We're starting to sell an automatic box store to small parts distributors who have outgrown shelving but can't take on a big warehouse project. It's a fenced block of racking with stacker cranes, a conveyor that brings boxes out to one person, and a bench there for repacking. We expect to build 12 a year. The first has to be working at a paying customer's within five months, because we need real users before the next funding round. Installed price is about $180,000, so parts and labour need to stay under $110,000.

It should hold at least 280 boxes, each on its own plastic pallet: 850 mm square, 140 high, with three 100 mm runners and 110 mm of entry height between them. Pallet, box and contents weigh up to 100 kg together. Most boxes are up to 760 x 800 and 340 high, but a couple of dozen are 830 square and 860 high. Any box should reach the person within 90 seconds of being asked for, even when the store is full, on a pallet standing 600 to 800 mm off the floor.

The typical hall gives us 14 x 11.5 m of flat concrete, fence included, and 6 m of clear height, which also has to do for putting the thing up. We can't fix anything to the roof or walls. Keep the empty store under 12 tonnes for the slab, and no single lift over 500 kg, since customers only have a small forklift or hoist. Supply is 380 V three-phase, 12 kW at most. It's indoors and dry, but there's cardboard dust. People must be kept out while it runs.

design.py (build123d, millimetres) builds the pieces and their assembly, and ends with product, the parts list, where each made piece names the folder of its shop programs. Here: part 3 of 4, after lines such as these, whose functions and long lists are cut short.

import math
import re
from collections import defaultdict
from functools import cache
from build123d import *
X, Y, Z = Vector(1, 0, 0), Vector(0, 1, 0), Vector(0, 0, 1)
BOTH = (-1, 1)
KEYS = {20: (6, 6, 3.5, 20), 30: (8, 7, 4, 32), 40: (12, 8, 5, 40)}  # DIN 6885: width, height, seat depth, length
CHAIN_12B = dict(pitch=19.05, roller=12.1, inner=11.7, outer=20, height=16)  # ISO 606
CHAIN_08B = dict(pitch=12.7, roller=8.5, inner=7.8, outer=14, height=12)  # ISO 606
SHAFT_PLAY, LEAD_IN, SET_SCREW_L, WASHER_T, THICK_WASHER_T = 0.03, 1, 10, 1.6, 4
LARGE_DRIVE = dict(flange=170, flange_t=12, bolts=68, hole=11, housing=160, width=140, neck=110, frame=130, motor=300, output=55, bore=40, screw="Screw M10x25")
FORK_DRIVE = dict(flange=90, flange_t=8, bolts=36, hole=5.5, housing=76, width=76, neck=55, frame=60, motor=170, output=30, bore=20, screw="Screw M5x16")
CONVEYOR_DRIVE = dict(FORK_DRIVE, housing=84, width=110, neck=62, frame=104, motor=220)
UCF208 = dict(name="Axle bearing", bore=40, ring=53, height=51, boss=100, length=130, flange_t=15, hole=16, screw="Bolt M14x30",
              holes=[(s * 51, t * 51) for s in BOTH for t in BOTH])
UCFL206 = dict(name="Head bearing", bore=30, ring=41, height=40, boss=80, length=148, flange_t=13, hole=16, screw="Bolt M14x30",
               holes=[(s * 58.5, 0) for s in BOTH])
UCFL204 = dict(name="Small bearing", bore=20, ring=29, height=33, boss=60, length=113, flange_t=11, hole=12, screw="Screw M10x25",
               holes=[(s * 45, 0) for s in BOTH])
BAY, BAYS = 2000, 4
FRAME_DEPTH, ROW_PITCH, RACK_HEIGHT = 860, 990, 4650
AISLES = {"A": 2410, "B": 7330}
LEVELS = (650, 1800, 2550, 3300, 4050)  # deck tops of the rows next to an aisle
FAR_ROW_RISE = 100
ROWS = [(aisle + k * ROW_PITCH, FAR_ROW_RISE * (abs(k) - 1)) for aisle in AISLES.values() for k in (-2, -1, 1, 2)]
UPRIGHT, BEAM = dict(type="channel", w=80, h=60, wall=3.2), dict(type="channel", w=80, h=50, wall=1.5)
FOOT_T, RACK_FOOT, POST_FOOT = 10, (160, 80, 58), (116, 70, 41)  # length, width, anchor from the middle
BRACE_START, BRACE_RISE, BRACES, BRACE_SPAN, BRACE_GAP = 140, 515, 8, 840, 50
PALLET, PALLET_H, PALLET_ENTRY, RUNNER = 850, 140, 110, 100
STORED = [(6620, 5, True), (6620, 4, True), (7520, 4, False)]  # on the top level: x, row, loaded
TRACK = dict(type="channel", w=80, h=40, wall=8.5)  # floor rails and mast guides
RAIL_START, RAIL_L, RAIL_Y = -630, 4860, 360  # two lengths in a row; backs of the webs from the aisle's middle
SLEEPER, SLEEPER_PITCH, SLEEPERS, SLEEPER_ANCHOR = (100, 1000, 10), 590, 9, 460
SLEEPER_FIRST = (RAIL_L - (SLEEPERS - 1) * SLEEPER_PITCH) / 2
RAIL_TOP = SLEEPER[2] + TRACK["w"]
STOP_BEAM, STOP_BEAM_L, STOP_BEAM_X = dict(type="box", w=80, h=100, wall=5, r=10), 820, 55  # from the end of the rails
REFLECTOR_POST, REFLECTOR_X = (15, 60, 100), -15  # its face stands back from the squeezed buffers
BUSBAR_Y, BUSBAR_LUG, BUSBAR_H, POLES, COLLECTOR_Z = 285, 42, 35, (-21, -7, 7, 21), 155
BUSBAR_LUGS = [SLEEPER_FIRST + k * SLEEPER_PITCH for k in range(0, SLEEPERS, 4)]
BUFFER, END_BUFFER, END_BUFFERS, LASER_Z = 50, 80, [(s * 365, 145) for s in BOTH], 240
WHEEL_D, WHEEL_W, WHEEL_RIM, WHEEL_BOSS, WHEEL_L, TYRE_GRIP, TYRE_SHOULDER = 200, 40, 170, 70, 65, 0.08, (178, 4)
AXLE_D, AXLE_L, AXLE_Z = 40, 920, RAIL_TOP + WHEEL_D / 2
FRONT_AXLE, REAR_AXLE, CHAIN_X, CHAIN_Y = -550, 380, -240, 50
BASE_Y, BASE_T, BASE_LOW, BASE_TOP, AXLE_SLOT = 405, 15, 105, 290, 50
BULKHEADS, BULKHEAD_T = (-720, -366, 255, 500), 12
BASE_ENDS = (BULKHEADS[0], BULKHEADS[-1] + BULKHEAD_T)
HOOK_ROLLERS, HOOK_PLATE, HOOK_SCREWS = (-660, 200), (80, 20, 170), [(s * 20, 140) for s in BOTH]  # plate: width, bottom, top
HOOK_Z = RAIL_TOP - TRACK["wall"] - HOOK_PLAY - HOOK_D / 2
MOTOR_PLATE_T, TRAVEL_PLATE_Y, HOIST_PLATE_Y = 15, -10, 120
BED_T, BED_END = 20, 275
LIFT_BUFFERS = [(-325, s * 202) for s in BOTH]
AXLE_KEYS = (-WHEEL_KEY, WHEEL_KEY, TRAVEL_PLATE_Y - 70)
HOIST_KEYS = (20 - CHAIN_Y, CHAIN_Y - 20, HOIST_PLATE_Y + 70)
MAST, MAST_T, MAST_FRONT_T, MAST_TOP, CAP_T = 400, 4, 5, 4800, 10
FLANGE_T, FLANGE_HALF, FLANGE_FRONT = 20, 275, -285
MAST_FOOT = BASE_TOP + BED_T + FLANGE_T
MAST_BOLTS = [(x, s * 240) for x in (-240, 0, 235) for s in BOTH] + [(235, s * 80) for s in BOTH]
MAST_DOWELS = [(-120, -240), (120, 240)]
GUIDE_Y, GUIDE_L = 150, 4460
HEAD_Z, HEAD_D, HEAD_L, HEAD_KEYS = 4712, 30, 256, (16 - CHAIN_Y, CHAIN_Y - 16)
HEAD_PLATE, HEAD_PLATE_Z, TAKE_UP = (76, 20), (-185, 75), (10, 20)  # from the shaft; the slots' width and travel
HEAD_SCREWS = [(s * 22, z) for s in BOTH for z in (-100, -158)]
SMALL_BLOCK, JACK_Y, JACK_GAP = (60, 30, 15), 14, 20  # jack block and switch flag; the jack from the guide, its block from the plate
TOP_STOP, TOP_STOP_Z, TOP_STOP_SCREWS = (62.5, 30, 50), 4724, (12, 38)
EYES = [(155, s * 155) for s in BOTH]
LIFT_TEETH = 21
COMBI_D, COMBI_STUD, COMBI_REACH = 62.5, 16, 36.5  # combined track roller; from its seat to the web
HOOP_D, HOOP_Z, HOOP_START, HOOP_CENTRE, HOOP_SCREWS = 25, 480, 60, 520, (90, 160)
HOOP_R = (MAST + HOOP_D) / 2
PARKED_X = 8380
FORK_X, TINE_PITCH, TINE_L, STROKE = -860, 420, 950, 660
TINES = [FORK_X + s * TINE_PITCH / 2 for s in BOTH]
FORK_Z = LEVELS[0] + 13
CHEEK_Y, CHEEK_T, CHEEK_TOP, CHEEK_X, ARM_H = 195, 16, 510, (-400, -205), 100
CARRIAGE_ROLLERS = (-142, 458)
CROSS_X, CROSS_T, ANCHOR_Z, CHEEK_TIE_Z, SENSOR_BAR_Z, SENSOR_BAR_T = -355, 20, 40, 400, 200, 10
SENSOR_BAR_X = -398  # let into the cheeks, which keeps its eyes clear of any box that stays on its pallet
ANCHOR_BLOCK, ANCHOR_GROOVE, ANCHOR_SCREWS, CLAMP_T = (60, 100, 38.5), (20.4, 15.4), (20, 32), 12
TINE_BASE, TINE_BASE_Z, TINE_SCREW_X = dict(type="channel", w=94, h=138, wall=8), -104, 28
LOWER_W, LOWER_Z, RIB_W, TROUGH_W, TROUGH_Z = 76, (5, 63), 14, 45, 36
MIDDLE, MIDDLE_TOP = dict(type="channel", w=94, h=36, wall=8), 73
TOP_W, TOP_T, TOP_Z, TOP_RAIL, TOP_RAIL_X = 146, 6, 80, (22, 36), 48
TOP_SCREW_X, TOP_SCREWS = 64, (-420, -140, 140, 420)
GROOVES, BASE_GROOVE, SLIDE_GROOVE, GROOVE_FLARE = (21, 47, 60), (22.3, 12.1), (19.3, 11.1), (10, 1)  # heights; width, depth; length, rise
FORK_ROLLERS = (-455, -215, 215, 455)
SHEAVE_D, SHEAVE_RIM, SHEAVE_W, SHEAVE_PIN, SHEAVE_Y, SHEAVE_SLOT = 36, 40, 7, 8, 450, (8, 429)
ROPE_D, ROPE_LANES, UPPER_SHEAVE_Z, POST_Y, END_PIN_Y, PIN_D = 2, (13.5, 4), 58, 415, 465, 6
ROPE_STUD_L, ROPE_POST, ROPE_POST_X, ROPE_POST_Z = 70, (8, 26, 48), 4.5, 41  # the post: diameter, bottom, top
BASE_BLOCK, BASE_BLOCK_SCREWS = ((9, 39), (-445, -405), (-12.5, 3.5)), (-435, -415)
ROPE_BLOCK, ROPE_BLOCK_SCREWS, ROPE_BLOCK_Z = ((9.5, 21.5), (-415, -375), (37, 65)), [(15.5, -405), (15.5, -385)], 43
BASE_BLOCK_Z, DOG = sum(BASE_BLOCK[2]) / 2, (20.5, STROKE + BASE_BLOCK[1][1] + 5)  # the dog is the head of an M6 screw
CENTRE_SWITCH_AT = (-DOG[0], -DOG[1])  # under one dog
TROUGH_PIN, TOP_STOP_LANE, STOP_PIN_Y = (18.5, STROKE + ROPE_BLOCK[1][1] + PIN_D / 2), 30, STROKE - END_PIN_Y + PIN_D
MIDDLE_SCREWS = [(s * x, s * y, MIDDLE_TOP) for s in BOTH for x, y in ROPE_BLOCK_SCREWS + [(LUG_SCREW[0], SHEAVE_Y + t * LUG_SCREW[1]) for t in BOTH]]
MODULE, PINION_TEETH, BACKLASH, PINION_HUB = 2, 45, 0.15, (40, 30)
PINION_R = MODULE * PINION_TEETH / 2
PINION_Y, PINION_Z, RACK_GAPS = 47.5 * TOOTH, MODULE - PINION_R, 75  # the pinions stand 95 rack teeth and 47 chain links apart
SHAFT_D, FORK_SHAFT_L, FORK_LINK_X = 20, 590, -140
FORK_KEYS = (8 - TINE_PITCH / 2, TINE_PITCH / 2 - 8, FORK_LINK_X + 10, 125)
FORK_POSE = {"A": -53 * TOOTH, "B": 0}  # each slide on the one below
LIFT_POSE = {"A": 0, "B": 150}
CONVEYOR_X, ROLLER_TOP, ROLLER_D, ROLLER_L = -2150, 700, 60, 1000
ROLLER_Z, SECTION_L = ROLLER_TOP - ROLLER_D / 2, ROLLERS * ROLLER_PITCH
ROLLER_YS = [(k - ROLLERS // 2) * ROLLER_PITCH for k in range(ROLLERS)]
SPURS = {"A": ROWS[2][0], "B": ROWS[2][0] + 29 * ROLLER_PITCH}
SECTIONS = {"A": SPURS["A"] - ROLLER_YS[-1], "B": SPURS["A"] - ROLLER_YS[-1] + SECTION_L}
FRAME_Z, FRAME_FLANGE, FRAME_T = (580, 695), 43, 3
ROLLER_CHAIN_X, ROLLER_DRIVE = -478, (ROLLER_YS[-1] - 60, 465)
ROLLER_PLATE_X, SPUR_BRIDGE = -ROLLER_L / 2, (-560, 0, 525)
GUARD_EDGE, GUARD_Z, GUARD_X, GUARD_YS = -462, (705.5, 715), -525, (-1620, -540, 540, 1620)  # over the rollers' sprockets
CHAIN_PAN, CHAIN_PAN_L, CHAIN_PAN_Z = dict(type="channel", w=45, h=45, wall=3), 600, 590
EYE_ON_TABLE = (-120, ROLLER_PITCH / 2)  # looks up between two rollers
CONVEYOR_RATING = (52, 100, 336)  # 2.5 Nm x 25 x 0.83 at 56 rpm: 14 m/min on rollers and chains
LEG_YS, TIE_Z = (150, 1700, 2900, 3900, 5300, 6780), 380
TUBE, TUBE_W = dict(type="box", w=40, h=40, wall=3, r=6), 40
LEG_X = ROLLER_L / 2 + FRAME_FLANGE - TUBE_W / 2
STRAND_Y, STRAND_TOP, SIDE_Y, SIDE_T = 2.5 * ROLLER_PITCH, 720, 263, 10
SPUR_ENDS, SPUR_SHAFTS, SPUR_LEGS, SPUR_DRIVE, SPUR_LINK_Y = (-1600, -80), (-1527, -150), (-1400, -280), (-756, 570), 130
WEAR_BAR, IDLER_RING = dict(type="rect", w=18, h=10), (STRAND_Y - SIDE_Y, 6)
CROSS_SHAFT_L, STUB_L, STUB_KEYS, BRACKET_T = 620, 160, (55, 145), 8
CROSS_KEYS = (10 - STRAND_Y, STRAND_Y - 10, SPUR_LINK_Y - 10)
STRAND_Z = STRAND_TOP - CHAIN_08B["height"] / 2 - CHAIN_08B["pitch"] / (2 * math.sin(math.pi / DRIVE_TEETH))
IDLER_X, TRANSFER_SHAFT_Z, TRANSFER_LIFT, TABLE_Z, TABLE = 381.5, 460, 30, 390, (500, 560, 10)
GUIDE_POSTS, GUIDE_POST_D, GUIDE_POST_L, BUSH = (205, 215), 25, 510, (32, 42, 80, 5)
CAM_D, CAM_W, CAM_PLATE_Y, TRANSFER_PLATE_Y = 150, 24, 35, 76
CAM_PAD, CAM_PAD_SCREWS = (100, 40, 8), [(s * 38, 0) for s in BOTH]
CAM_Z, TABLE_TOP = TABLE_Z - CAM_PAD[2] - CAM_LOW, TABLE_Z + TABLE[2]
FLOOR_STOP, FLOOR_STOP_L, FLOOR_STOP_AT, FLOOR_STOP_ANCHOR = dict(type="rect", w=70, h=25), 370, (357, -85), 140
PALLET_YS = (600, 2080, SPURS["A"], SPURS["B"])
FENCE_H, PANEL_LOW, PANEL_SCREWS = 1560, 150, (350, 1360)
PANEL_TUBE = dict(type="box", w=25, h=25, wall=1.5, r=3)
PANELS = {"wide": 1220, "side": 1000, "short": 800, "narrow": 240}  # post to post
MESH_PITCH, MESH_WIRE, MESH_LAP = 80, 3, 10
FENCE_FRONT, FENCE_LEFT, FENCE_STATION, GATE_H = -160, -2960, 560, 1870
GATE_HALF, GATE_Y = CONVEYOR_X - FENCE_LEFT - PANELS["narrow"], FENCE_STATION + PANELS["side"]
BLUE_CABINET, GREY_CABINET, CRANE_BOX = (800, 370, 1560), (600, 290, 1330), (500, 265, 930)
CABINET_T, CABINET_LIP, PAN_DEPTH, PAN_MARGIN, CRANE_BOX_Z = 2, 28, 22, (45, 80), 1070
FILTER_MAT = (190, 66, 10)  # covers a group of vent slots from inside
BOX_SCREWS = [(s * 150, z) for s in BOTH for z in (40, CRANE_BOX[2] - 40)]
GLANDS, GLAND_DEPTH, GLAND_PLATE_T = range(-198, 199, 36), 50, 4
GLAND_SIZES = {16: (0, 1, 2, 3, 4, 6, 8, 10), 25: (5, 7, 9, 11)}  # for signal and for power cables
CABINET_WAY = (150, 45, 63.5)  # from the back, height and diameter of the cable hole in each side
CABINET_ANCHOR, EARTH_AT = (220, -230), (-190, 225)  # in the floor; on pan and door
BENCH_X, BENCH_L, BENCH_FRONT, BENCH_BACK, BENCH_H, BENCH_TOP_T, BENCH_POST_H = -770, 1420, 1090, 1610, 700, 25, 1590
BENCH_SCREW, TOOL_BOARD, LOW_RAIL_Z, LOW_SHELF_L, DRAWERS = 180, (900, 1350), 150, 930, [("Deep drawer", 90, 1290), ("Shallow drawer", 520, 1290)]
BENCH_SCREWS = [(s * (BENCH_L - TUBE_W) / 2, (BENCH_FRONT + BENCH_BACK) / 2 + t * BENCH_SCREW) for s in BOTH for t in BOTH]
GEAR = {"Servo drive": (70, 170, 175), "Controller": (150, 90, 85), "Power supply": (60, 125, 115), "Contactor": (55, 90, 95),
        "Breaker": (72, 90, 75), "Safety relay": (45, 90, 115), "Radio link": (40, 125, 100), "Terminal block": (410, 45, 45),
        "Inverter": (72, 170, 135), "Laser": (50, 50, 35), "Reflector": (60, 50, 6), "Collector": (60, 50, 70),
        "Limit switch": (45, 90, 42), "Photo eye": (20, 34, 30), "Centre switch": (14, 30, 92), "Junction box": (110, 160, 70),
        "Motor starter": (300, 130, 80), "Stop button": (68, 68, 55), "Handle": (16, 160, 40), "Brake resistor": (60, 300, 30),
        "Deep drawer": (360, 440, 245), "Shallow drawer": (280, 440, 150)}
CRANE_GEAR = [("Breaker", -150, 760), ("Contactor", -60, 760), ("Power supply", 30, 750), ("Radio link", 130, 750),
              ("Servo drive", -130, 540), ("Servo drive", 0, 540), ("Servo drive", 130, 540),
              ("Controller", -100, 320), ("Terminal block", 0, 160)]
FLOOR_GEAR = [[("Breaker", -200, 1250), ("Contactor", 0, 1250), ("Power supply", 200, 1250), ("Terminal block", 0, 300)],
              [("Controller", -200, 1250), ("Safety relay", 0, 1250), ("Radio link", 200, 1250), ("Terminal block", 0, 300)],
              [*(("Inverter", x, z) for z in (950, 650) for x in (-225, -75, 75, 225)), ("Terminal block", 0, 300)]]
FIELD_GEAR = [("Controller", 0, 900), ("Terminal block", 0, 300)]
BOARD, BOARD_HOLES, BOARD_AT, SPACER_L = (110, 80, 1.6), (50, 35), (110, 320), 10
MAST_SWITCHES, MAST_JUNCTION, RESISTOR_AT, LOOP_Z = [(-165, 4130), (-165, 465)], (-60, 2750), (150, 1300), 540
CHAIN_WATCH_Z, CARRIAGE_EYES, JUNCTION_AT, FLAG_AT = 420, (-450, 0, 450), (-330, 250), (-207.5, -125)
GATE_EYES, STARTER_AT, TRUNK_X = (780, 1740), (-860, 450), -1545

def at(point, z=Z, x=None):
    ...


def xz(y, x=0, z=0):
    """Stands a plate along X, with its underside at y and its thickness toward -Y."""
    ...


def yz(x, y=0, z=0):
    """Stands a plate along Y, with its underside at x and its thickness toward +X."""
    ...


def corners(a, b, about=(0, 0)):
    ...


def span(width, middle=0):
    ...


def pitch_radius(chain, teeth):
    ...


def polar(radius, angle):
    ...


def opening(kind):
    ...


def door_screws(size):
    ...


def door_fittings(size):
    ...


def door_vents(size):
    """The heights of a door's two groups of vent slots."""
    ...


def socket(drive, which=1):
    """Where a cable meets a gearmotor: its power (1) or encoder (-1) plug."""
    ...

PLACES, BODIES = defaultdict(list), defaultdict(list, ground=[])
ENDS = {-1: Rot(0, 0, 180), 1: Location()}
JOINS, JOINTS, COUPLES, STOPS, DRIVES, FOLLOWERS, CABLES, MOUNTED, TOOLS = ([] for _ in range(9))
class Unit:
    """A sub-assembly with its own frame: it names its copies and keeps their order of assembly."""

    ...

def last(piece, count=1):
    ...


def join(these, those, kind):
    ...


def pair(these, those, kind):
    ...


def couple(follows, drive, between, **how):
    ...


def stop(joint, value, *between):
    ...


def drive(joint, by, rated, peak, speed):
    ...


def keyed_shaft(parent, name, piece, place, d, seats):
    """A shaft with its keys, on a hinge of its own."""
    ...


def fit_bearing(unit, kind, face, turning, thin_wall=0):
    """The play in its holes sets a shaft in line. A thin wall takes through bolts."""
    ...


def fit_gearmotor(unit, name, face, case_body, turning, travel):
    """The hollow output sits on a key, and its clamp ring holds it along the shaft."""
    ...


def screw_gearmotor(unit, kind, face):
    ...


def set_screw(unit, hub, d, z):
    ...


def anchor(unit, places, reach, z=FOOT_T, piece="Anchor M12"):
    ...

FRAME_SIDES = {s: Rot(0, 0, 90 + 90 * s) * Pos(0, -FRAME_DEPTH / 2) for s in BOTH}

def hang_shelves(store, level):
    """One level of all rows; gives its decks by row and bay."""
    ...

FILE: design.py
def raise_racks(store):
    """The frames, which their lowest shelves space before the floor is drilled; the cranes go in before the rest."""
    slope, nodes = math.atan2(BRACE_RISE - BRACE_GAP, BRACE_SPAN), [BRACE_START + k * BRACE_RISE for k in range(BRACES + 1)]
    sides, on_wall = FRAME_SIDES, Pos(UPRIGHT["w"] / 2 - UPRIGHT["wall"], 0) * Rot(0, 0, 90)
    for row, (y, _) in enumerate(ROWS):
        for k in range(BAYS + 1):
            frame = store.part(f"frame {row + 1}.{k + 1}", Pos(k * BAY, y))
            posts = frame.put("Upright", [sides[-1]])
            braces = frame.add("Diagonal brace", [at((0, 0, z + BRACE_RISE / 2), (0, *polar(1, slope * (-1) ** n)), X) * on_wall for n, z in enumerate(nodes[:-1])])
            braces += frame.add("Level brace", [at((0, 0, z), Y, X) * on_wall for z in (nodes[0] - BRACE_GAP, nodes[-1] + BRACE_GAP)])
            frame.step(braces, Y)
            posts = posts + frame.put("Upright", [sides[1]], Y)
            join(braces, posts, "weld")
            feet = frame.put("Rack foot", sides.values(), -Z)
            pair(feet, posts, "weld")
            MOUNTED.extend(feet)
            store.fit(frame)
    hang_shelves(store, LEVELS[0])
    anchor(store, [Pos(k * BAY, y) * side for y, _ in ROWS for k in range(BAYS + 1) for side in sides.values()], RACK_FOOT[2])


def fill_racks(store):
    for level in LEVELS[1:]:
        decks = hang_shelves(store, level)
    for x, row, loaded in STORED:
        place = Pos(x, ROWS[row][0], LEVELS[-1] + ROWS[row][1])
        carrier = store.put("Blue pallet", [place], rests=[decks[row, x // BAY]])
        if loaded:
            store.put("Carton", [place * Pos(0, 0, PALLET_H)], rests=carrier)


# ---- Cabinets
def build_cabinet(unit, name, size, gear):
    """The welded case with its gear and earth screw; gives the pan."""
    case = unit.part("case")
    shell = case.put(name + " shell")
    pan = case.put(name + " pan", way=-Y, weld=shell)
    case.put(name + " end", [Pos(0, 0, size[2] - CABINET_T)], weld=shell)
    if name == "Box":
        case.put("Gland plate", [Pos(0, 0, CABINET_T - GLAND_PLATE_T)], -Z, weld=shell)
    else:
        MOUNTED.extend(case.put(name + " floor", way=-Z, weld=shell))
    unit.fit(case)
    for piece, x, z in gear:
        unit.mount(piece, xz(-PAN_DEPTH, x, z), sheet=pan)
    unit.rivet_nuts(6, xz(-PAN_DEPTH), [EARTH_AT], pan)
    unit.screw_on("Screw M6x12", xz(-PAN_DEPTH), [EARTH_AT], 0)
    return pan


def close_cabinet(parent, cabinet, name, size, shell):
    door, lips, front = cabinet.part("door"), xz(-size[1]), -size[1] - CABINET_T
    leaf = door.put(name + " door", [lips])
    door.put("Filter mat", [xz(FILTER_MAT[2] - size[1], 0, z) for z in door_vents(size)], Y, 50, glue=leaf)
    for piece, x, z in door_fittings(size):
        door.mount(piece, xz(front, x, z), sheet=leaf)
    door.screw_on("Screw M6x12", lips, [EARTH_AT], CABINET_T)
    door.fasten("Nut M6", [(EARTH_AT[0], -size[1], EARTH_AT[1])], Y)
    cabinet.steps = parent.steps
    cabinet.rivet_nuts(4, lips, door_screws(size), shell)
    cabinet.fit(door, -Y, 20)
    cabinet.screw_on("Screw M4x10", lips, door_screws(size), CABINET_T, 20)


BLUE_PLACES = [Pos(-120, 9440) * Rot(0, 0, -90), Pos(-120, 8640) * Rot(0, 0, -90), Pos(-920, 7860) * Rot(0, 0, 180)]
GREY_PLACE = Pos(-2850, 7310) * Rot(0, 0, 90)


def build_cabinets(store):
    kinds = [("Blue", BLUE_CABINET, *item) for item in zip(FLOOR_GEAR, BLUE_PLACES)] + [("Grey", GREY_CABINET, FIELD_GEAR, GREY_PLACE)]
    cabinets = []
    for k, (name, size, gear, place) in enumerate(kinds):
        cabinet = store.part(f"cabinet {k + 1}", place)
        build_cabinet(cabinet, name, size, gear)
        store.fit(cabinet)
        anchor(store, [place * Pos(0, CABINET_ANCHOR[1])], CABINET_ANCHOR[0], CABINET_T, "Short anchor")
        cabinets.append((cabinet, name, size, last(name + " shell")))
    # The first two stand wall to wall, and share a gland.
    for (cabinet, _, size, _), walls in zip(cabinets, ({-1: 1, 1: 2}, {1: 1}, {-1: 1, 1: 1}, {-1: 1, 1: 1})):
        placed, inside = store.within(cabinet.frame), size[0] / 2 - CABINET_T
        for s, count in walls.items():
            placed.put("Gland M63", [at((s * (inside + count * CABINET_T), -CABINET_WAY[0], CABINET_WAY[1]), X * s, Y)], X * s, 60)
            placed.put("Lock nut M63", [at((s * inside, -CABINET_WAY[0], CABINET_WAY[1]), -X * s, Y)], -X * s, 60)
    for item in cabinets:
        close_cabinet(store, *item)


# ---- Track and crane
TRAVEL_FACE = at((REAR_AXLE, TRAVEL_PLATE_Y, AXLE_Z), -Y, Z)
HOIST_FACE = at((CHAIN_X, HOIST_PLATE_Y, AXLE_Z), Y, X)
FORK_FACE = at((TINES[1] - TINE_BASE["w"] / 2, -PINION_Y, PINION_Z), -X, Y)


def build_track(store, tag):
    beams = []
    for half, end in enumerate((Pos(STOP_BEAM_X, 0), Pos(RAIL_L - STOP_BEAM_X, 0) * Rot(0, 0, 180))):
        start = Pos(RAIL_START + half * RAIL_L, AISLES[tag])
        panel = store.part(f"track {tag}{half + 1}", start)
        spots = [Pos(SLEEPER_FIRST + k * SLEEPER_PITCH, 0) for k in range(SLEEPERS)]
        sleepers = panel.put("Sleeper", spots)
        rails = panel.put("Floor rail", [at((0, s * RAIL_Y, RAIL_TOP - TRACK["w"] / 2), X, -Z * s) for s in BOTH], weld=sleepers)
        beams += panel.put("Stop beam", [end * xz(0, 0, RAIL_TOP + STOP_BEAM["h"] / 2)], weld=rails)
        panel.put("Reflector post", [end * Pos(REFLECTOR_X, 0)], weld=beams[-1:])
        panel.mount("Reflector", end * yz(REFLECTOR_X, 0, LASER_Z))
        panel.put("Conductor bar", [Pos(0, BUSBAR_Y, SLEEPER[2])], Plane(end).x_dir, RAIL_L + 20)
        panel.fasten("Screw M6x16", [(x, BUSBAR_Y + BUSBAR_LUG, SLEEPER[2] + 8) for x in BUSBAR_LUGS])
        store.fit(panel)
        MOUNTED.extend(store.fasten("Anchor M16", [(start * spot * Pos(0, s * SLEEPER_ANCHOR, SLEEPER[2])).position for spot in spots for s in BOTH], Z, 110))
        MOUNTED.extend(sleepers)
    return beams


def build_base(crane, tag):
    """The welded frame with both wheelsets and the hoist shaft; gives the hoist's sprockets."""
    frame = crane.part("base frame")
    bulkheads = frame.put("Bulkhead", [yz(x) for x in BULKHEADS])
    frame.put("Travel plate", [xz(TRAVEL_PLATE_Y + MOTOR_PLATE_T)], Z, 200, weld=bulkheads[2:])
    frame.put("Hoist plate", [xz(HOIST_PLATE_Y)], Z, 200, weld=bulkheads[1:3])
    sides = frame.put("Base side", [xz(-BASE_Y), xz(BASE_Y + BASE_T)], Z, 300, weld=bulkheads)
    bed = frame.put("Mast bed", [Pos(0, 0, BASE_TOP)], weld=sides + bulkheads[1:3])
    crane.fit(frame)
    crane.put("Dowel 12x40", [Pos(*p, BASE_TOP) for p in MAST_DOWELS], press=bed)
    crane.mount("Collector", yz(BULKHEADS[2] + BULKHEAD_T, BUSBAR_Y, COLLECTOR_Z))

    shafts = {}
    for name, x, seats in ((f"idle axle {tag}", FRONT_AXLE, AXLE_KEYS[:2]), (f"drive axle {tag}", REAR_AXLE, AXLE_KEYS)):
        axle = shafts[x] = keyed_shaft(crane, name, "Axle", at((x, 0, AXLE_Z), Y, Z), AXLE_D, seats)
        if x == REAR_AXLE:
            # 4.8 Nm x 20 x 0.94 on a 200 wheel; 150 rpm is 94 m/min.
            drive(crane.body, fit_gearmotor(axle, "Travel", TRAVEL_FACE, crane.body, axle, 480), 900, 2700, 1570)
        for s in BOTH:
            place, wheel = at((x, s * (RAIL_Y + WHEEL_W), AXLE_Z), -Y * s, Z), axle.part(f"wheel {s + 2}")
            tyre = wheel.put("Tyre", [place], Y * s, press=wheel.put("Wheel hub", [place]))
            axle.fit(wheel, Y * s, 150)
            set_screw(axle, place, AXLE_D, (WHEEL_W + WHEEL_L) / 2)
        couple(name, crane.body, tyre + last("Floor rail"), friction=True)

    hoist = shafts[CHAIN_X] = keyed_shaft(crane, f"hoist shaft {tag}", "Hoist shaft", at((CHAIN_X, 0, AXLE_Z), Y, X), AXLE_D, HOIST_KEYS)
    sprockets = [hoist.put("Hoist sprocket", [at((CHAIN_X, s * CHAIN_Y, AXLE_Z), -Y * s, X)], Y * s, 480, clamp=hoist.shaft)[0] for s in BOTH]
    # 7 Nm x 40 x 0.94 on 128 sprockets; 75 rpm is 30 m/min.
    drive(f"lift {tag}", fit_gearmotor(hoist, "Hoist", HOIST_FACE, crane.body, hoist, 360), 4100, 12000, 500)
    for x, turning in shafts.items():
        crane.fit(turning, -Z, 550)
        for s in BOTH:
            fit_bearing(crane, UCF208, at((x, s * (BASE_Y + BASE_T), AXLE_Z), Y * s, X), turning)
    for face in (TRAVEL_FACE, HOIST_FACE):
        screw_gearmotor(crane, LARGE_DRIVE, face)
    crane.mount("Laser", at((BASE_ENDS[0], 0, LASER_Z), -X, -Y))
    return sprockets


def build_mast(crane, tag):
    """The welded mast with its head shaft; gives the head's sprockets."""
    mast = crane.part("mast")
    back = mast.put("Mast shell")
    shell = back + mast.put("Mast side", [xz(MAST / 2)], Y, weld=back)
    front = mast.put("Mast front", [yz(-MAST / 2)], -X, weld=shell)
    flange = mast.put("Mast flange", [Pos(0, 0, MAST_FOOT - FLANGE_T)], -Z, weld=shell + front)
    mast.put("Mast cap", [Pos(0, 0, MAST_TOP)], weld=shell + front)
    mast.put("Chain hood", [Pos(-MAST / 2, 0, MAST_TOP + CAP_T)], -X, weld=front)
    backs, jack_tip = [at((CHAIN_X, s * GUIDE_Y, 0), Z, X * s) for s in BOTH], HEAD_Z + HEAD_PLATE_Z[0]
    guides = mast.put("Mast guide", backs, -X, weld=front + flange)
    pair(mast.put("Jack block", [place * Pos(0, 0, jack_tip - JACK_GAP) for place in backs], -X), guides, "weld")
    mast.fasten("Rivet nut M8", [(MAST / 2, y, CRANE_BOX_Z + z) for y, z in BOX_SCREWS], X, crimp=back)
    for s in BOTH:
        mast.fasten("Rivet nut M8", [(x, s * MAST / 2, HOOP_Z) for x in HOOP_SCREWS], Y * s, crimp=back)

    head = keyed_shaft(crane, f"head shaft {tag}", "Head shaft", at((CHAIN_X, 0, HEAD_Z), Y, X), HEAD_D, HEAD_KEYS)
    sprockets, faces = [], [at((CHAIN_X, s * GUIDE_Y, HEAD_Z), -Y * s, X * s) for s in BOTH]
    for s, face in zip(BOTH, faces):
        sprockets += head.put("Head sprocket", [at((CHAIN_X, s * CHAIN_Y, HEAD_Z), -Y * s, X)], Y * s, 150, clamp=head.shaft)
        take_up = mast.part(f"take-up {s + 2}")
        take_up.put("Head plate", [face])
        fit_bearing(take_up, UCFL206, face * Pos(0, 0, HEAD_PLATE[1]) * Rot(0, 0, 90), head)
        head.fit(take_up, Y * s)
    mast.fit(head, -X, 200)
    for face in faces:
        mast.screw_on("Washer M8", face, HEAD_SCREWS, HEAD_PLATE[1])
        mast.screw_on("Screw M8x30", face, HEAD_SCREWS, HEAD_PLATE[1] + WASHER_T)
    jacks = [(CHAIN_X, s * (GUIDE_Y - JACK_Y)) for s in BOTH]
    mast.fasten("Nut M10", [(*p, jack_tip - JACK_GAP - SMALL_BLOCK[2]) for p in jacks], -Z)  # it comes on its screw
    mast.fasten("Bolt M10x60", [(*p, jack_tip - 60) for p in jacks], -Z, 70)

    for x, z in MAST_SWITCHES:
        mast.mount("Limit switch", xz(-MAST / 2, x, z), "Screw M4x8")
    for piece, (x, z) in (("Junction box", MAST_JUNCTION), ("Brake resistor", RESISTOR_AT)):
        mast.mount(piece, at((x, MAST / 2, z), Y, -X), "Screw M4x8")
    for s in BOTH:
        mast.mount("Photo eye", at((-MAST / 2, s * CHAIN_Y, CHAIN_WATCH_Z), -X, -Y), "Screw M4x8")
    mast.fasten("Bolt M12x20", [(*p, MAST_TOP + CAP_T) for p in EYES])  # they close the holes for the lifting eyes
    crane.fit(mast)
    crane.fasten("Bolt M20x40", [(*p, MAST_FOOT) for p in MAST_BOLTS])
    return sprockets


def fit_rollers(unit, wall_x, z, facing, piece="Fork roller"):
    for s in BOTH:
        unit.fasten(piece, [(s * wall_x, y, z) for y in FORK_ROLLERS], X * s * facing, 25)


def fit_pins(unit, x, y, z, host):
    """A pin and its twin at the other end of a slide."""
    return unit.put("Pin 6x12", [Pos(s * x, s * y, z - PIN_D) for s in BOTH], Z, 45, press=host)


def fit_rope_stud(unit, x, grip, z):
    """A rope's threaded end, set and locked by a nut on each side of its holder; gives the point where the rope leaves."""
    tip = (x, (sum(grip) + ROPE_STUD_L) / 2, z)
    unit.fasten("Rope stud", [tip], Y, ROPE_STUD_L)
    for s, y in zip(BOTH, grip):
        unit.put("Nut M4", [at((x, y, z), Y * s, Z)], Y * s, 40)
    return tip


def lay_rope(s, stages, start, lane, z, end):
    """From one member round the sheave of the next to the third, which so goes twice as far."""
    (below, carrier, above), r = (unit.part("", ENDS[s]) for unit in stages), SHEAVE_D / 2
    run = [(below, start, Y), (carrier, (lane, SHEAVE_Y, z - r), Y), (carrier, (lane, SHEAVE_Y + r, z), Z), (carrier, (lane, SHEAVE_Y, z + r), -Y), (above, end, -Y)]
    CABLES.append({"d": ROPE_D, "finish": "steel", "through": [[unit.body, unit.point(p), unit.way(v)] for unit, p, v in run]})

def build_slides(tine, names, pose):
    """Three slides on one fixed member, with their stops and ropes; gives the lower slide and the top plate."""
    shift = pose * tine.way(Y)[1]
    lower, middle, top = (tine.part(word, Pos(0, shift * (k + 1)), name) for k, (word, name) in enumerate(zip(("lower", "middle", "top"), names)))
    inside, outside, way_in = MIDDLE["w"] / 2 - MIDDLE["wall"], MIDDLE["w"] / 2, Y * math.copysign(1, shift)
    rack = lower.put("Lower slide")
    for s, turn in ENDS.items():
        end = lower.within(turn)
        end.put("Rope sheave", [at((ROPE_LANES[0], SHEAVE_Y, GROOVES[0]), X)], Y)
        end.put("Pin 8x50", [at((-25, SHEAVE_Y, GROOVES[0]), X)], -X, press=rack)
        end.put("Rope post", [Pos(ROPE_POST_X, -POST_Y)], glue=rack)
        tip = fit_rope_stud(end, ROPE_POST_X, span(ROPE_POST[0], -POST_Y), ROPE_POST_Z)
        lay_rope(s, (lower, middle, top), tip, ROPE_LANES[1], UPPER_SHEAVE_Z, (ROPE_LANES[1], PIN_D / 2 - POST_Y, UPPER_SHEAVE_Z + SHEAVE_D / 2))
    rack_stops = fit_pins(lower, *TROUGH_PIN, TROUGH_Z, rack)
    dogs = lower.fasten("Screw M6x8", [(-s * DOG[0], -s * DOG[1], LOWER_Z[0]) for s in BOTH], -Z)
    tine.fit(lower, way_in, TINE_L + 20)
    base_stops = []
    for s in (1, -1):
        holder = tine.part(f"base block {s + 2}", ENDS[s])
        base_stops += holder.put("Base block")
        tip = fit_rope_stud(holder, ROPE_LANES[0], BASE_BLOCK[1], BASE_BLOCK_Z)
        tine.fit(holder, -Y * s)
        tine.fasten("Screw M8x20", [(s * outside, s * y, BASE_BLOCK_Z) for y in BASE_BLOCK_SCREWS], X * s)
        lay_rope(s, (tine, lower, middle), tip, ROPE_LANES[0], GROOVES[0], (ROPE_LANES[0], ROPE_BLOCK[1][1], ROPE_BLOCK_Z))

    channel = middle.put("Middle slide")
    fit_rollers(middle, inside, GROOVES[1], -1)
    fit_rollers(middle, outside, GROOVES[2], 1)
    channel_stops, rope_blocks = fit_pins(middle, TOP_STOP_LANE, STOP_PIN_Y, MIDDLE_TOP, channel), []
    tine.fit(middle, way_in, TINE_L + 20)
    middle.steps = tine.steps  # rope blocks and sheaves go in once the slide is on
    for s, turn in ENDS.items():
        rope_blocks += middle.put("Rope block", [turn], -Y * s, 110)
    for s, turn in ENDS.items():
        sheave = middle.part(f"sheave {s + 2}", turn * Pos(0, SHEAVE_Y, UPPER_SHEAVE_Z))
        sheave.put("Sheave lug")
        sheave.put("Rope sheave", [at((ROPE_LANES[1], 0, 0), X)], X)
        sheave.fasten("Shoulder screw", [(0, 0, 0)], X)
        middle.fit(sheave, Y * s, 70)
    middle.fasten("Sunk screw M5x16", MIDDLE_SCREWS)

    platform = top.put("Top plate", [Pos(0, 0, TOP_Z)])
    top.put("Top rail", ENDS.values(), -Z)
    top.fasten("Sunk screw M5x12", [(s * TOP_SCREW_X, y, TOP_Z + TOP_T) for s in BOTH for y in TOP_SCREWS])
    tine.fit(top, way_in, TINE_L + 20)
    top.steps = tine.steps
    fit_pins(top, ROPE_LANES[1], -POST_Y, TOP_Z, platform)
    top_pins = fit_pins(top, TOP_STOP_LANE, -END_PIN_Y, TOP_Z, platform)

    for name, moving, fixed in zip(names, (dogs, rope_blocks, top_pins), (base_stops, rack_stops, channel_stops)):
        for s, a, b in zip(BOTH, moving, fixed):
            stop(name, s * tine.way(Y)[1] * STROKE - pose, a, b)
    COUPLES.extend({"follows": above, "drive": below, "ratio": 1, "cable": True} for below, above in zip(names, names[1:]))
    return rack[0], platform[0]


def build_carriage(crane, tag):
    """The lift carriage with the twin fork and its drive."""
    carriage = crane.part("carriage", Pos(0, 0, FORK_Z + LIFT_POSE[tag]), f"lift {tag}")
    frame = carriage.part("frame")
    ties = frame.put("Anchor beam", [yz(CROSS_X, 0, ANCHOR_Z)]) + frame.put("Cheek tie", [yz(CROSS_X, 0, CHEEK_TIE_Z)])
    carriage.cheeks = frame.put("Carriage cheek", [xz(-CHEEK_Y), xz(CHEEK_Y + CHEEK_T)], -X, 200, weld=ties)
    frame.put("Sensor bar", [yz(SENSOR_BAR_X, 0, SENSOR_BAR_Z)], -X, weld=carriage.cheeks)
    frame.put("Switch flag", [at((FLAG_AT[0], -CHEEK_Y - CHEEK_T, FLAG_AT[1]), -Y, Z)], -Y, weld=carriage.cheeks[:1])
    carriage.fit(frame)
    for s in BOTH:
        carriage.put("Track roller", [at((CHAIN_X, s * CHEEK_Y, z), -Y * s, X) for z in CARRIAGE_ROLLERS], -Y * s, 30)
    for y in CARRIAGE_EYES:
        carriage.mount("Photo eye", at((SENSOR_BAR_X, y, SENSOR_BAR_Z), -X, -Y))
    carriage.mount("Junction box", at((JUNCTION_AT[0], CHEEK_Y + CHEEK_T, JUNCTION_AT[1]), Y, -X))

    tines = [carriage.part("inner tine", Pos(TINES[1], 0)), carriage.part("outer tine", Pos(TINES[0], 0) * Rot(0, 0, 180))]
    half, wall = TINE_BASE["w"] / 2, TINE_BASE["wall"]
    for tine in tines:
        tine.steps = carriage.steps
        tine.put("Tine base")
        tine.fasten("Screw M8x20", [(*p, TINE_BASE_Z + wall) for p in corners(TINE_SCREW_X, CHEEK_Y + CHEEK_T / 2)])
        tine.mount("Centre switch", Pos(*CENTRE_SWITCH_AT, TINE_BASE_Z + wall))
        fit_rollers(tine, half - wall, GROOVES[0], -1, "Base roller")
        fit_rollers(tine, half, GROOVES[0], 1, "Thick washer")
        fit_rollers(tine, half + THICK_WASHER_T, GROOVES[0], 1, "Fine nut M10")
    pose, stages = FORK_POSE[tag], [[f"{word}{stage} {tag}" for stage in ("fork", "middle slide", "top slide")] for word in ("", "outer ")]
    racks, platforms = zip(*(build_slides(tine, names, pose) for tine, names in zip(tines, stages)))
    for names in stages:
        for name, on in zip(names, [carriage.body, *names]):
            carriage.joint(name, "slide", on, (FORK_X, 0, 0), Y, range=[-STROKE - pose, STROKE - pose], after={carriage.body: FAR_ROW_RISE - LIFT_POSE[tag]})

    # Two pinion shafts, chained together, so that one is in mesh at each end of the stroke; the first is driven.
    shafts, pinions, sprockets = (f"fork shaft {tag}", f"second fork shaft {tag}"), [], []
    for name, y, seats in zip(shafts, (-PINION_Y, PINION_Y), (FORK_KEYS, FORK_KEYS[:3])):
        turning = keyed_shaft(carriage, name, "Fork shaft", at((FORK_X, y, PINION_Z), X, -Z), SHAFT_D, seats)
        for s in (1, -1):
            hub, gear = at((FORK_X + s * (TINE_PITCH + RIB_W) / 2, y, PINION_Z), -X * s, -Z), carriage.part(f"pinion {len(pinions) + 1}", body=name)
            pinions += gear.put("Fork pinion", [hub])
            set_screw(gear, hub, SHAFT_D, (RIB_W + PINION_HUB[1]) / 2)
            carriage.steps += [{"group": gear.name, "steps": gear.steps}, {"put": ["@" + gear.name], "path": [[0, 0, -5], [0, 1.2 * y, 0], [0, 0, -100]]}]
        sprockets += carriage.put("Small sprocket", [at((FORK_X + FORK_LINK_X, y, PINION_Z), X, -Z)], Y * (y / PINION_Y), 300, name, clamp=turning.shaft)
        if y < 0:
            motor = carriage.add("Fork gearmotor", [FORK_FACE]) + carriage.add("Fork output", [at(FORK_FACE.position, -X, -Z)], name)
            carriage.step(motor, -Y, 500)
            join(motor[1:], turning.shaft, "clamp")
            screw_gearmotor(carriage, FORK_DRIVE, FORK_FACE)
            # 1.27 Nm x 60 x 0.85 on 90 pinions; the clutch slips above that. The top plate runs three times as fast, 42 m/min.
            drive(f"fork {tag}", motor, 1440, 1440, 235)
        carriage.fit(turning, -X, FORK_SHAFT_L + 20)
        for s in BOTH:
            fit_bearing(carriage, UCFL204, at((FORK_X + s * (TINE_PITCH + TINE_BASE["w"]) / 2, y, PINION_Z), X * s, Y), turning, wall)
    couple(shafts[1], shafts[0], sprockets[::-1], belt=carriage.thread("Fork chain", yz(FORK_X + FORK_LINK_X)))
    couple(shafts[0], stages[0][0], [pinions[0], racks[0]], ratio=-1 / math.radians(PINION_R))
    couple(stages[1][0], shafts[0], [racks[1], pinions[1]], ratio=-math.radians(PINION_R))
    TOOLS.append({"on": platforms[0], "at": carriage.point((FORK_X, 3 * pose, TOP_Z + TOP_T)), "payload_kg": 100})
    return carriage


def build_box(crane):
    box = crane.part("box", Pos(MAST / 2, 0, CRANE_BOX_Z) * Rot(0, 0, 90))
    pan = build_cabinet(box, "Box", CRANE_BOX, CRANE_GEAR)
    for d, spots in GLAND_SIZES.items():
        box.fasten(f"Gland M{d}", [(GLANDS[k], -GLAND_DEPTH, CABINET_T - GLAND_PLATE_T) for k in spots], -Z)
    seat = xz(-PAN_DEPTH, *BOARD_AT)
    box.rivet_nuts(3, seat, corners(*BOARD_HOLES), pan)
    box.screw_on("Spacer", seat, corners(*BOARD_HOLES), 0)
    box.put("Brake board", [seat * Pos(0, 0, SPACER_L)], -Y)
    box.screw_on("Screw M3x6", seat, corners(*BOARD_HOLES), SPACER_L + BOARD[2])
    crane.fit(box, X)
    crane.fasten("Screw M8x16", [(MAST / 2 + CABINET_T, y, CRANE_BOX_Z + z) for y, z in BOX_SCREWS], X)
    close_cabinet(crane, box, "Box", CRANE_BOX, last("Box shell"))
    return box


def build_crane(store, tag):
    beams = build_track(store, tag)
    travel, lift = f"travel {tag}", f"lift {tag}"
    crane = Unit(f"crane {tag}", Pos(PARKED_X, AISLES[tag]), travel)
    inner = STOP_BEAM_X + STOP_BEAM["w"] / 2 + END_BUFFER
    run = [RAIL_START + inner - BASE_ENDS[0] - PARKED_X, RAIL_START + 2 * RAIL_L - inner - BASE_ENDS[1] - PARKED_X]
    height = FORK_Z + LIFT_POSE[tag]
    rise = [BASE_TOP + BED_T + BUFFER - (height + TINE_BASE_Z - ARM_H), TOP_STOP_Z - COMBI_D / 2 - CARRIAGE_ROLLERS[1] - height]
    home = {"after": {f"fork {tag}": -FORK_POSE[tag]}} if FORK_POSE[tag] else {}
    # Both ranges run from buffer to buffer or stop; the controller ends its moves short of them, and moves fast only with the fork centred.
    crane.joint(travel, "slide", "ground", (0, 0, RAIL_TOP), X, range=run, **home)
    crane.joint(lift, "slide", travel, (CHAIN_X, 0, height), Z, range=rise, **home)

    below = build_base(crane, tag)
    for x, s, value, end in zip(BASE_ENDS, BOTH, run, beams):
        stop(travel, value, crane.fasten("End buffer", [(x, *p) for p in END_BUFFERS], X * s)[0], end)
    store.fit(crane, Z, 400)
    crane.steps = store.steps  # the rest is built up on the rails
    for s in BOTH:
        rollers = crane.add("Hook roller", [at((x, s * BASE_Y, HOOK_Z), -Y * s, Z) for x in HOOK_ROLLERS])
        for x, roller in zip(HOOK_ROLLERS, rollers):
            hook, face = crane.part(f"hook {roller}"), at((x, s * BASE_Y, 0), Y * s, -X * s)
            hook.put("Hook plate", [face])
            hook.step([roller], -Y * s)
            crane.fit(hook, Y * s)
            crane.screw_on("Bolt M14x30", face, HOOK_SCREWS, 2 * BASE_T)
    above = build_mast(crane, tag)
    buffers = crane.fasten("Buffer", [(*p, BASE_TOP + BED_T) for p in LIFT_BUFFERS])
    carriage = build_carriage(crane, tag)
    crane.fit(carriage, Z, MAST_TOP)
    stop(lift, rise[0], carriage.cheeks[0], buffers[0])
    front, y = CHAIN_X - TRACK["w"] / 2, GUIDE_Y + TRACK["wall"] + TOP_STOP[1] / 2
    blocks = crane.put("Top stop", [Pos(front + TRACK["wall"] + TOP_STOP[0] / 2, s * y, TOP_STOP_Z) for s in BOTH])
    crane.fasten("Screw M8x20", [(front, s * y, TOP_STOP_Z + z) for s in BOTH for z in TOP_STOP_SCREWS], -X)
    stop(lift, rise[1], *last("Track roller"), blocks[1])

    carriage.steps = store.steps
    for s in BOTH:
        face = yz(CROSS_X + CROSS_T, s * CHAIN_Y, ANCHOR_Z)
        holder = carriage.put("Chain anchor", [face], Z, 200)
        chain = crane.thread("Lift chain", xz(s * CHAIN_Y))
        carriage.put("Chain clamp", [face * Pos(0, 0, ANCHOR_BLOCK[2] - ANCHOR_GROOVE[1] + CHAIN_12B["height"])], Z, 700)
        carriage.screw_on("Screw M8x70", at((CROSS_X, s * CHAIN_Y, ANCHOR_Z), -X, Y), corners(*ANCHOR_SCREWS), 0, 160)
    couple(f"hoist shaft {tag}", lift, [below[1], *holder], belt=chain, ratio=math.degrees(1 / pitch_radius(CHAIN_12B, LIFT_TEETH)))
    couple(f"head shaft {tag}", f"hoist shaft {tag}", [above[1], below[1]], belt=chain)

    crane.put("Guard hoop", [Pos(0, 0, HOOP_Z)], Z, 300)
    for s in BOTH:
        crane.fasten("Screw M8x40", [(x, s * (HOOP_R + HOOP_D / 2), HOOP_Z) for x in HOOP_SCREWS], Y * s)
    wire_crane(crane, carriage, build_box(crane))
    return carriage


def build_cranes(store):
    build_crane(store, "A")
    carriage = build_crane(store, "B")
    place = Pos(FORK_X, 0, TOP_Z + TOP_T - PALLET_ENTRY)
    carriage.put("Carton", [place * Pos(0, 0, PALLET_H)], body="load", rests=carriage.put("Blue pallet", [place], Y, ROW_PITCH, "load"))
    # It only rests on both tines, and is left on a deck by lowering them
    carriage.joint("load", "slide", "top slide B", place.position, Y, range=[0, 3 * STROKE], loose=True)


# ---- Conveyors. Their chains are fitted with 0.1 to 0.3 of a link of slack, and have no take-up for wear
CAM_FACE, TRANSFER_FACE = at((0, CAM_PLATE_Y, CAM_Z), Y, X), at((0, TRANSFER_PLATE_Y, TRANSFER_SHAFT_Z), Y, X)
SPUR_FACE, ROLLER_FACE = at((SPUR_DRIVE[0], SIDE_Y, SPUR_DRIVE[1]), -Y, -X), at((ROLLER_PLATE_X, *ROLLER_DRIVE), -X, -Y)
WEAR_BAR_PLACES = [yz(0, s * (SIDE_Y - WEAR_BAR["w"] / 2), STRAND_TOP - CHAIN_08B["height"] - WEAR_BAR["h"] / 2) for s in BOTH]


def fit_stub_drive(unit, name, face, start, key_way=None, travel=70):
    """A conveyor gearmotor on its face, with a stub shaft that runs from start through its hollow output."""
    plane, (point, way) = Plane(face), start
    key_way = key_way or plane.x_dir
    stub = keyed_shaft(unit, name, "Stub shaft", at(point, way, key_way), SHAFT_D, STUB_KEYS)
    motor = stub.add("Conveyor gearmotor", [face], unit.body) + stub.add("Conveyor output", [at(plane.origin, plane.z_dir, key_way)])
    stub.step(motor, -way, 150)
    join(motor[1:], stub.shaft, "clamp")
    unit.fit(stub, plane.z_dir, travel)
    screw_gearmotor(unit, CONVEYOR_DRIVE, face)
    drive(name, motor, *CONVEYOR_RATING)
    return stub.shaft


def stand_on_feet(frame, places):
    legs = frame.put("Conveyor leg", places)
    feet = frame.put("Post foot", places, -Z)
    pair(feet, legs, "weld")
    MOUNTED.extend(feet)
    return legs


def build_transfer(store, tag):
    """Two chain strands between the rollers, on a table that an eccentric lifts."""
    place, cam, lift, chains = Pos(CONVEYOR_X, SPURS[tag]), f"cam {tag}", f"transfer lift {tag}", f"transfer {tag}"
    unit = store.part(chains, place)
    base = unit.put("Transfer base")
    MOUNTED.extend(base)
    unit.put("Guide post", [Pos(*p) for p in corners(*GUIDE_POSTS)], weld=base)
    unit.put("Cam plate", [xz(CAM_PLATE_Y, 0, CAM_Z)], weld=base)
    unit.mount("Photo eye", Pos(0, 0, FOOT_T) * Rot(0, 0, 90))  # sees the eccentric when the table is down
    fit_stub_drive(unit, cam, CAM_FACE, ((0, STUB_KEYS[1], CAM_Z), -Y), Z, 55)
    eccentric = unit.put("Lift cam", [at((0, 0, CAM_Z), Y, Z)], -Y, body=cam)
    unit.fasten("Set screw", [(0, 0, CAM_Z + SHAFT_D / 2 + KEYS[SHAFT_D][1] - KEYS[SHAFT_D][2] + SET_SCREW_L)], Z, 60, body=cam)
    store.fit(unit)
    anchor(store, [place], GUIDE_POSTS[0])

    top = unit.part("table", body=lift)
    unit.joint(lift, "slide", "ground", (0, 0, TABLE_Z), Z, range=[0, TRANSFER_LIFT], lifts_off=True)
    table = top.put("Lift table", [Pos(0, 0, TABLE_Z)])
    top.put("Transfer drive plate", [xz(TRANSFER_PLATE_Y, 0, TRANSFER_SHAFT_Z)], weld=table)
    sides = top.put("Transfer side", [xz(-SIDE_Y), xz(SIDE_Y + SIDE_T)], weld=table)
    pair(top.put("Transfer wear bar", [Pos(0, 0, -TRANSFER_LIFT) * bar_place for bar_place in WEAR_BAR_PLACES]), sides, "weld")
    top.put("Guide bush", [Pos(*p, TABLE_Z) for p in corners(*GUIDE_POSTS)], -Z, press=table)
    pad = top.put("Cam pad", [Pos(0, 0, TABLE_Z - CAM_PAD[2])], -Z)
    top.fasten("Screw M6x16", [(*p, TABLE_TOP) for p in CAM_PAD_SCREWS])
    top.mount("Photo eye", Pos(*EYE_ON_TABLE, TABLE_TOP))
    FOLLOWERS.append({"joint": lift, "between": pad + eccentric, "toward": -1})
    turning = keyed_shaft(top, chains, "Cross shaft", at((0, 0, TRANSFER_SHAFT_Z), Y, X), SHAFT_D, CROSS_KEYS)
    drive(chains, fit_gearmotor(top, "Conveyor", TRANSFER_FACE, lift, turning, 10), *CONVEYOR_RATING)
    screw_gearmotor(top, CONVEYOR_DRIVE, TRANSFER_FACE)
    sprockets = [top.put("Small sprocket", [at((0, s * STRAND_Y, TRANSFER_SHAFT_Z), -Y * s, X)], body=chains, clamp=turning.shaft) for s in BOTH]
    top.fit(turning, -Y, CROSS_SHAFT_L + 20)
    for s, driver in zip(BOTH, sprockets):
        fit_bearing(top, UCFL204, at((0, s * (SIDE_Y + SIDE_T), TRANSFER_SHAFT_Z), Y * s, X), turning)
        idlers = {}
        for x in (-IDLER_X, IDLER_X):
            name, seat = f"idler {len(PLACES['Idler ring']) + 1}", at((x, s * STRAND_Y, STRAND_Z - TRANSFER_LIFT), -Y * s, X)
            idlers[name] = top.add("Idler sprocket", [seat], name)
            top.step(top.add("Idler ring", [seat]) + idlers[name], -Y * s, 40)
            top.screw_on("Screw M10x25", seat, [(0, 0)], IDLER_RING[1])
            top.joint(name, "hinge", lift, seat.position, Y)
        chain = top.thread("Transfer chain", xz(s * STRAND_Y))
        for name, idler in idlers.items():
            couple(name, chains, idler + driver, belt=chain)
    store.fit(top, Z, 200)


def build_spur(store, tag):
    """Two chain strands that bring a pallet beside the aisle, where the fork takes it."""
    place = Pos(0, SPURS[tag])
    spur, feet = store.part(f"spur {tag}", place), [Pos(x, s * (SIDE_Y + SIDE_T + TUBE_W / 2)) for x in SPUR_LEGS for s in BOTH]
    legs = stand_on_feet(spur, feet)
    ties = spur.put("Spur tie", [at((x, 0, TIE_Z), Y, X) for x in SPUR_LEGS], X)
    sides = spur.put("Spur side", [xz(-SIDE_Y), xz(SIDE_Y + SIDE_T)])
    pair(legs, sides * 2, "weld")
    pair(legs, [tie for tie in ties for _ in BOTH], "weld")
    if tag == "B":
        spur.put("Spur bridge", [Pos(*SPUR_BRIDGE)], -Z, weld=sides)
    pair(spur.put("Spur wear bar", WEAR_BAR_PLACES), sides, "weld")
    (x, z), name = SPUR_DRIVE, f"spur {tag}"
    stub = fit_stub_drive(spur, name, SPUR_FACE, ((x, SIDE_Y, z), -Y))
    link = spur.put("Small sprocket", [at((x, SPUR_LINK_Y, z), -Y, -X)], -Y, body=name, clamp=stub)
    shafts, wheels = (f"spur tail {tag}", f"spur head {tag}"), []
    for body, x, seats in zip(shafts, SPUR_SHAFTS, (CROSS_KEYS[:2], CROSS_KEYS)):
        turning = keyed_shaft(spur, body, "Cross shaft", at((x, 0, STRAND_Z), Y, X), SHAFT_D, seats)
        if body == shafts[1]:
            link = turning.put("Small sprocket", [at((x, SPUR_LINK_Y, STRAND_Z), -Y, X)], Y, 220, clamp=turning.shaft) + link
        wheels.append([turning.put("Small sprocket", [at((x, s * STRAND_Y, STRAND_Z), -Y * s, X)], Y * s, clamp=turning.shaft)[0] for s in BOTH])
        spur.fit(turning, -Z)
        for s in BOTH:
            fit_bearing(spur, UCFL204, at((x, s * (SIDE_Y + SIDE_T), STRAND_Z), Y * s, X), turning)
    couple(shafts[1], name, link, belt=spur.thread("Link chain", xz(SPUR_LINK_Y)))
    strands = [spur.thread("Spur chain", xz(s * STRAND_Y)) for s in BOTH]
    couple(*shafts, [wheels[0][0], wheels[1][0]], belt=strands[0])
    spur.mount("Motor starter", xz(-SIDE_Y - SIDE_T, *STARTER_AT))
    spur.mount("Photo eye", Pos(SPUR_LEGS[1], 0, TIE_Z + TUBE_W / 2), sheet=ties[1:])
    store.fit(spur)
    anchor(store, [place * foot_place for foot_place in feet], POST_FOOT[2])


def build_conveyors(store):
    for tag in SPURS:
        build_transfer(store, tag)
        build_spur(store, tag)
    line = store.part("conveyor", Pos(CONVEYOR_X, 0))
    feet = [Pos(s * LEG_X, y) for y in LEG_YS for s in BOTH]
    legs = stand_on_feet(line, feet)
    pair(legs, [tie for tie in line.put("Conveyor tie", [yz(0, y, TIE_Z) for y in LEG_YS], Y) for _ in BOTH], "weld")
    for k, y in enumerate(SECTIONS.values()):
        sides = line.put("Conveyor side", [Pos(0, y) * Rot(0, 0, 180), Pos(0, y)])
        pair(legs[k * len(LEG_YS):], sides * (len(LEG_YS) // 2), "weld")
        line.put("Roller drive plate", [yz(ROLLER_PLATE_X, y + ROLLER_DRIVE[0], ROLLER_DRIVE[1])], -Z, weld=sides[:1])
        if k == 0:
            line.put("End bar", [yz(0, y - (SECTION_L + TUBE_W) / 2, FRAME_Z[0] + TUBE_W / 2)], -Y, weld=sides)
            line.put("Chain pan", [xz(y - SECTION_L / 2, (CHAIN_PAN["w"] - ROLLER_L) / 2, CHAIN_PAN_Z)], X, weld=sides[:1])
            line.put("Chain cap", [xz(y - SECTION_L / 2)], weld=last("End bar"))
        else:
            line.put("End stop", [xz(y + SECTION_L / 2 + BRACKET_T)], Y, weld=sides)
    store.fit(line, Z, 800)
    line.steps = store.steps
    anchor(line, feet, POST_FOOT[2])
    for tag, middle in SECTIONS.items():
        name, y, z = f"conveyor {tag}", middle + ROLLER_DRIVE[0], ROLLER_DRIVE[1]
        stub = fit_stub_drive(line, name, Pos(0, middle) * ROLLER_FACE, ((ROLLER_CHAIN_X + 10 - STUB_KEYS[1], y, z), X))
        driver = line.put("Small sprocket", [at((ROLLER_CHAIN_X, y, z), X, -Y)], X, 35, name, clamp=stub)
        rollers, seats = {}, [yz(0, middle + y, ROLLER_Z) for y in ROLLER_YS]
        for k, seat in enumerate(seats):
            body = f"roller {tag}{k + 1}"
            rollers[body] = line.add("Conveyor roller", [seat], body)
            line.step(line.add("Roller axle", [seat]) + rollers[body])
            line.joint(body, "hinge", "ground", seat.position, X)
        for s in BOTH:
            line.fasten("Screw M8x20", [seat.position + X * s * (ROLLER_L / 2 + FRAME_T) for seat in seats], X * s, 25)
        chain = line.thread("Roller chain", yz(ROLLER_CHAIN_X, middle))
        for body, roller in rollers.items():
            couple(body, name, roller + driver, belt=chain)
        line.put("Chain guard", [Pos(0, middle)])
        line.fasten("Screw M6x30", [(GUARD_X, middle + y, GUARD_Z[1]) for y in GUARD_YS])
        line.fasten("Nut M6", [(GUARD_X, middle + y, FRAME_Z[1] - FRAME_T) for y in GUARD_YS], -Z, 20)
    bumpers = [Pos(s * FLOOR_STOP_AT[0], FLOOR_STOP_AT[1]) for s in BOTH]
    MOUNTED.extend(line.put("Floor stop", [spot * yz(0, 0, FLOOR_STOP["h"] / 2) for spot in bumpers]))
    anchor(line, bumpers, FLOOR_STOP_ANCHOR, FLOOR_STOP["h"], "Long anchor")
    for k, y in enumerate(PALLET_YS):
        body = f"pallet {k + 1}"
        carrier = line.put("Cyan pallet", [Pos(0, y, ROLLER_TOP)], body=body)
        if k == 1:
            line.put("Bulk box", [Pos(0, y, ROLLER_TOP + PALLET_H)], body=body, rests=carrier)
        line.joint(body, "slide", "ground", (0, y, ROLLER_TOP), Z, range=[0, 200], loose=True)


# ---- Fence
GATE_SPOTS = [Pos(CONVEYOR_X + s * GATE_HALF, GATE_Y) * Rot(0, 0, 90 * s) for s in BOTH]
FENCE_RUNS = [((0, FENCE_FRONT), [(0, ["short"] + 7 * ["wide"]), (90, 8 * ["wide"] + ["narrow"]), (180, 7 * ["wide"] + ["short"])]),
              ((FENCE_LEFT + 2 * PANELS["short"], FENCE_STATION + 6 * PANELS["wide"]), [(180, 2 * ["short"]), (-90, 6 * ["wide"]), (0, ["narrow"]), (90, ["side"])]),
              ((CONVEYOR_X + GATE_HALF, FENCE_STATION), [(90, ["side"])]),
              ((-180, FENCE_STATION + 6 * PANELS["wide"]), [(180, ["narrow"])])]


def fence_plan():
    """The places of posts, with their feet across the fence, and of panels."""
    spots, panels = [], []
    for start, legs in FENCE_RUNS:
        spots.append(Pos(*start) * Rot(0, 0, legs[0][0] + 90))
        for heading, kinds in legs:
            for kind in kinds:
                ahead = Pos(spots[-1].position) * Rot(0, 0, heading)
                panels.append((kind, ahead * Pos(PANELS[kind] / 2, 0)))
                spots.append(ahead * Pos(PANELS[kind], 0) * Rot(0, 0, 90))
    return spots, panels


def post_at(point):
    return [f"{piece} post-{k + 1}" for piece in ("Fence", "Gate") for k, place in enumerate(PLACES[piece + " post"]) if (place.position - point).length < 1]


def set_posts(store):
    spots = [spot for spot in fence_plan()[0] if all((spot.position - other.position).length > 1 for other in GATE_SPOTS)]
    for k, spot in enumerate(spots):
        unit = store.part(f"fence post {k + 1}", spot)
        MOUNTED.extend(unit.put("Post foot", way=-Z, weld=unit.put("Fence post")))
        store.fit(unit)
    anchor(store, spots, POST_FOOT[2])


def build_gate(store):
    """Its light beams check a load's height. Its feet stand outward, clear of the conveyor."""
    gate, soles = store.part("size gate"), [spot * Pos(0, (TUBE_W - POST_FOOT[1]) / 2) for spot in GATE_SPOTS]
    posts = gate.put("Gate post", GATE_SPOTS)
    gate.put("Gate beam", [yz(CONVEYOR_X, GATE_Y, GATE_H - TUBE_W / 2)], weld=posts)
    feet = gate.put("Post foot", soles, -Z)
    pair(feet, posts, "weld")
    MOUNTED.extend(feet)
    store.fit(gate, Z, 1000)
    anchor(store, soles, POST_FOOT[2])
    for spot, upright in zip(GATE_SPOTS, posts):
        for z in GATE_EYES:
            store.mount("Photo eye", spot * at((0, TUBE_W / 2, z), Y, -X), sheet=[upright])


def hang_panels(store):
    """Fixed guards: a panel comes off with a key, for service."""
    for k, (kind, place) in enumerate(fence_plan()[1]):
        panel, tube, half = store.part(f"fence panel {k + 1}", place), PANEL_TUBE["w"], opening(kind) / 2
        for turn in ENDS.values():
            spot = place * turn * Pos(-PANELS[kind] / 2, 0)
            store.rivet_nuts(6, spot * yz(TUBE_W / 2), [(0, z) for z in PANEL_SCREWS], post_at(spot.position))
        stiles = panel.put("Panel stile", [turn * Pos(half + tube / 2, 0) for turn in ENDS.values()])
        rails = panel.put(f"{kind.title()} rail", [yz(0, 0, z) for z in (PANEL_LOW + tube / 2, FENCE_H - tube / 2)], Y, weld=stiles)
        panel.put(f"{kind.title()} mesh", [xz(tube / 2 + MESH_WIRE, 0, (PANEL_LOW + FENCE_H) / 2)], Y, weld=stiles + rails)
        store.fit(panel, Z, GATE_H)
        panel.steps = store.steps
        for s in BOTH:
            panel.fasten("Screw M6x12", [(s * (half + tube - PANEL_TUBE["wall"]), 0, z) for z in PANEL_SCREWS], -X * s)


# ---- Workbench
def build_bench(store):
    bench, half, under = store.part("bench", Pos(BENCH_X, 0)), (BENCH_L - TUBE_W) / 2, BENCH_H - BENCH_TOP_T
    posts = bench.put("Bench post", [Pos(s * half, BENCH_BACK) for s in BOTH])
    low = bench.put("Bench long rail", [yz(0, BENCH_BACK, z) for z in (LOW_RAIL_Z, under - TUBE_W / 2)], Y, weld=posts)[:1]
    rails = [bench.put("Bench side rail", [xz((BENCH_FRONT + BENCH_BACK) / 2, s * half, z) for z in (LOW_RAIL_Z, under - TUBE_W / 2)], -Y, weld=[back])
             for s, back in zip(BOTH, posts)]
    legs = [bench.put("Bench leg", [Pos(s * half, BENCH_FRONT)], -Y, weld=side)[0] for s, side in zip(BOTH, rails)]
    low += bench.put("Bench long rail", [yz(0, BENCH_FRONT, LOW_RAIL_Z)], -Y, weld=legs)
    soles = [Pos(s * half, y) * Rot(0, 0, outward) for y, outward in ((BENCH_BACK, 90), (BENCH_FRONT, -90)) for s in BOTH]
    feet = bench.put("Post foot", soles, -Z)
    pair(feet, posts + legs, "weld")
    bench.put("Low shelf", [Pos(LOW_SHELF_L / 2 - half + 100, BENCH_BACK + TUBE_W / 2, LOW_RAIL_Z + TUBE_W / 2)], weld=low)
    bench.put("Tool board", [xz(BENCH_BACK - TUBE_W / 2, 0, sum(TOOL_BOARD) / 2)], -Y, weld=posts)
    bench.put("Bench canopy", [Pos(0, BENCH_BACK + TUBE_W / 2, BENCH_POST_H)], weld=posts)
    bench.put("Bench back", way=Y, weld=posts)
    bench.put("Bench top", [Pos(0, 0, under)], -Y, 600)
    bench.fasten("Long wood screw", [(*p, under - TUBE_W) for p in BENCH_SCREWS], -Z, 70)
    for piece, x, y in DRAWERS:
        bench.mount(piece, at((x, y, under), -Z, X), "Short wood screw")
    store.fit(bench)
    MOUNTED.extend(feet + store.fasten("Anchor M12", [(bench.frame * sole * Pos(POST_FOOT[2], 0, FOOT_T)).position for sole in soles], Z, 90))


# ======================================================================== Cables
def wire(d, *legs):
    """A cable through corner points, bent at 3.3 diameters. Each leg is a unit and points in its frame."""
    points = [(unit.body, Vector(unit.point(p))) for unit, *spots in legs for p in spots]
    ways = [(b - a).normalized() for (_, a), (_, b) in zip(points, points[1:])]
    through = [(*points[0], ways[0])]
    for (body, p), before, after in zip(points[1:], ways, ways[1:]):
        reach = 3.3 * d * max(math.tan(math.radians(before.get_angle(after)) / 2), 0.5)
        through += [(body, p - before * reach, before), (body, p + after * reach, after)]
    through.append((*points[-1], ways[-1]))
    CABLES.append({"d": d, "finish": "black rubber", "through": [[body, [round(v, 1) for v in p], [round(v, 3) for v in way]] for body, p, way in through]})


def plugged(face, kind, which, straight):
    """The last straight of a cable into a gearmotor's plug."""
    return [(face * Pos(socket(kind, which) + X * gap)).position for gap in (straight, 0)]


def wire_gear(cabinet, gear, links, front):
    """Leads between plugs in a cabinet. An end is (index in gear, row, offset), or a point."""
    def plug(end):
        if isinstance(end, Vector):
            return end
        (name, x, z), row, offset = gear[end[0]], *end[1:]
        return Vector(x + offset, -PAN_DEPTH - GEAR[name][2] - 8, z + row * (GEAR[name][1] / 2 - 12))

    for k, (d, *ends) in enumerate(links):
        (a, b), y = map(plug, ends), -front - 5 * (k % 4)
        wire(d, (cabinet, a, (a.X, y, a.Z), (b.X, y, b.Z), b))


def earth_leads(size):
    """From the earth bar to the screws of pan and door."""
    return [(4, Vector(EARTH_AT[0], y, EARTH_AT[1]), (-1, 1, x)) for x, y in ((-194, -PAN_DEPTH - 6), (-186, 10 - size[1]))]
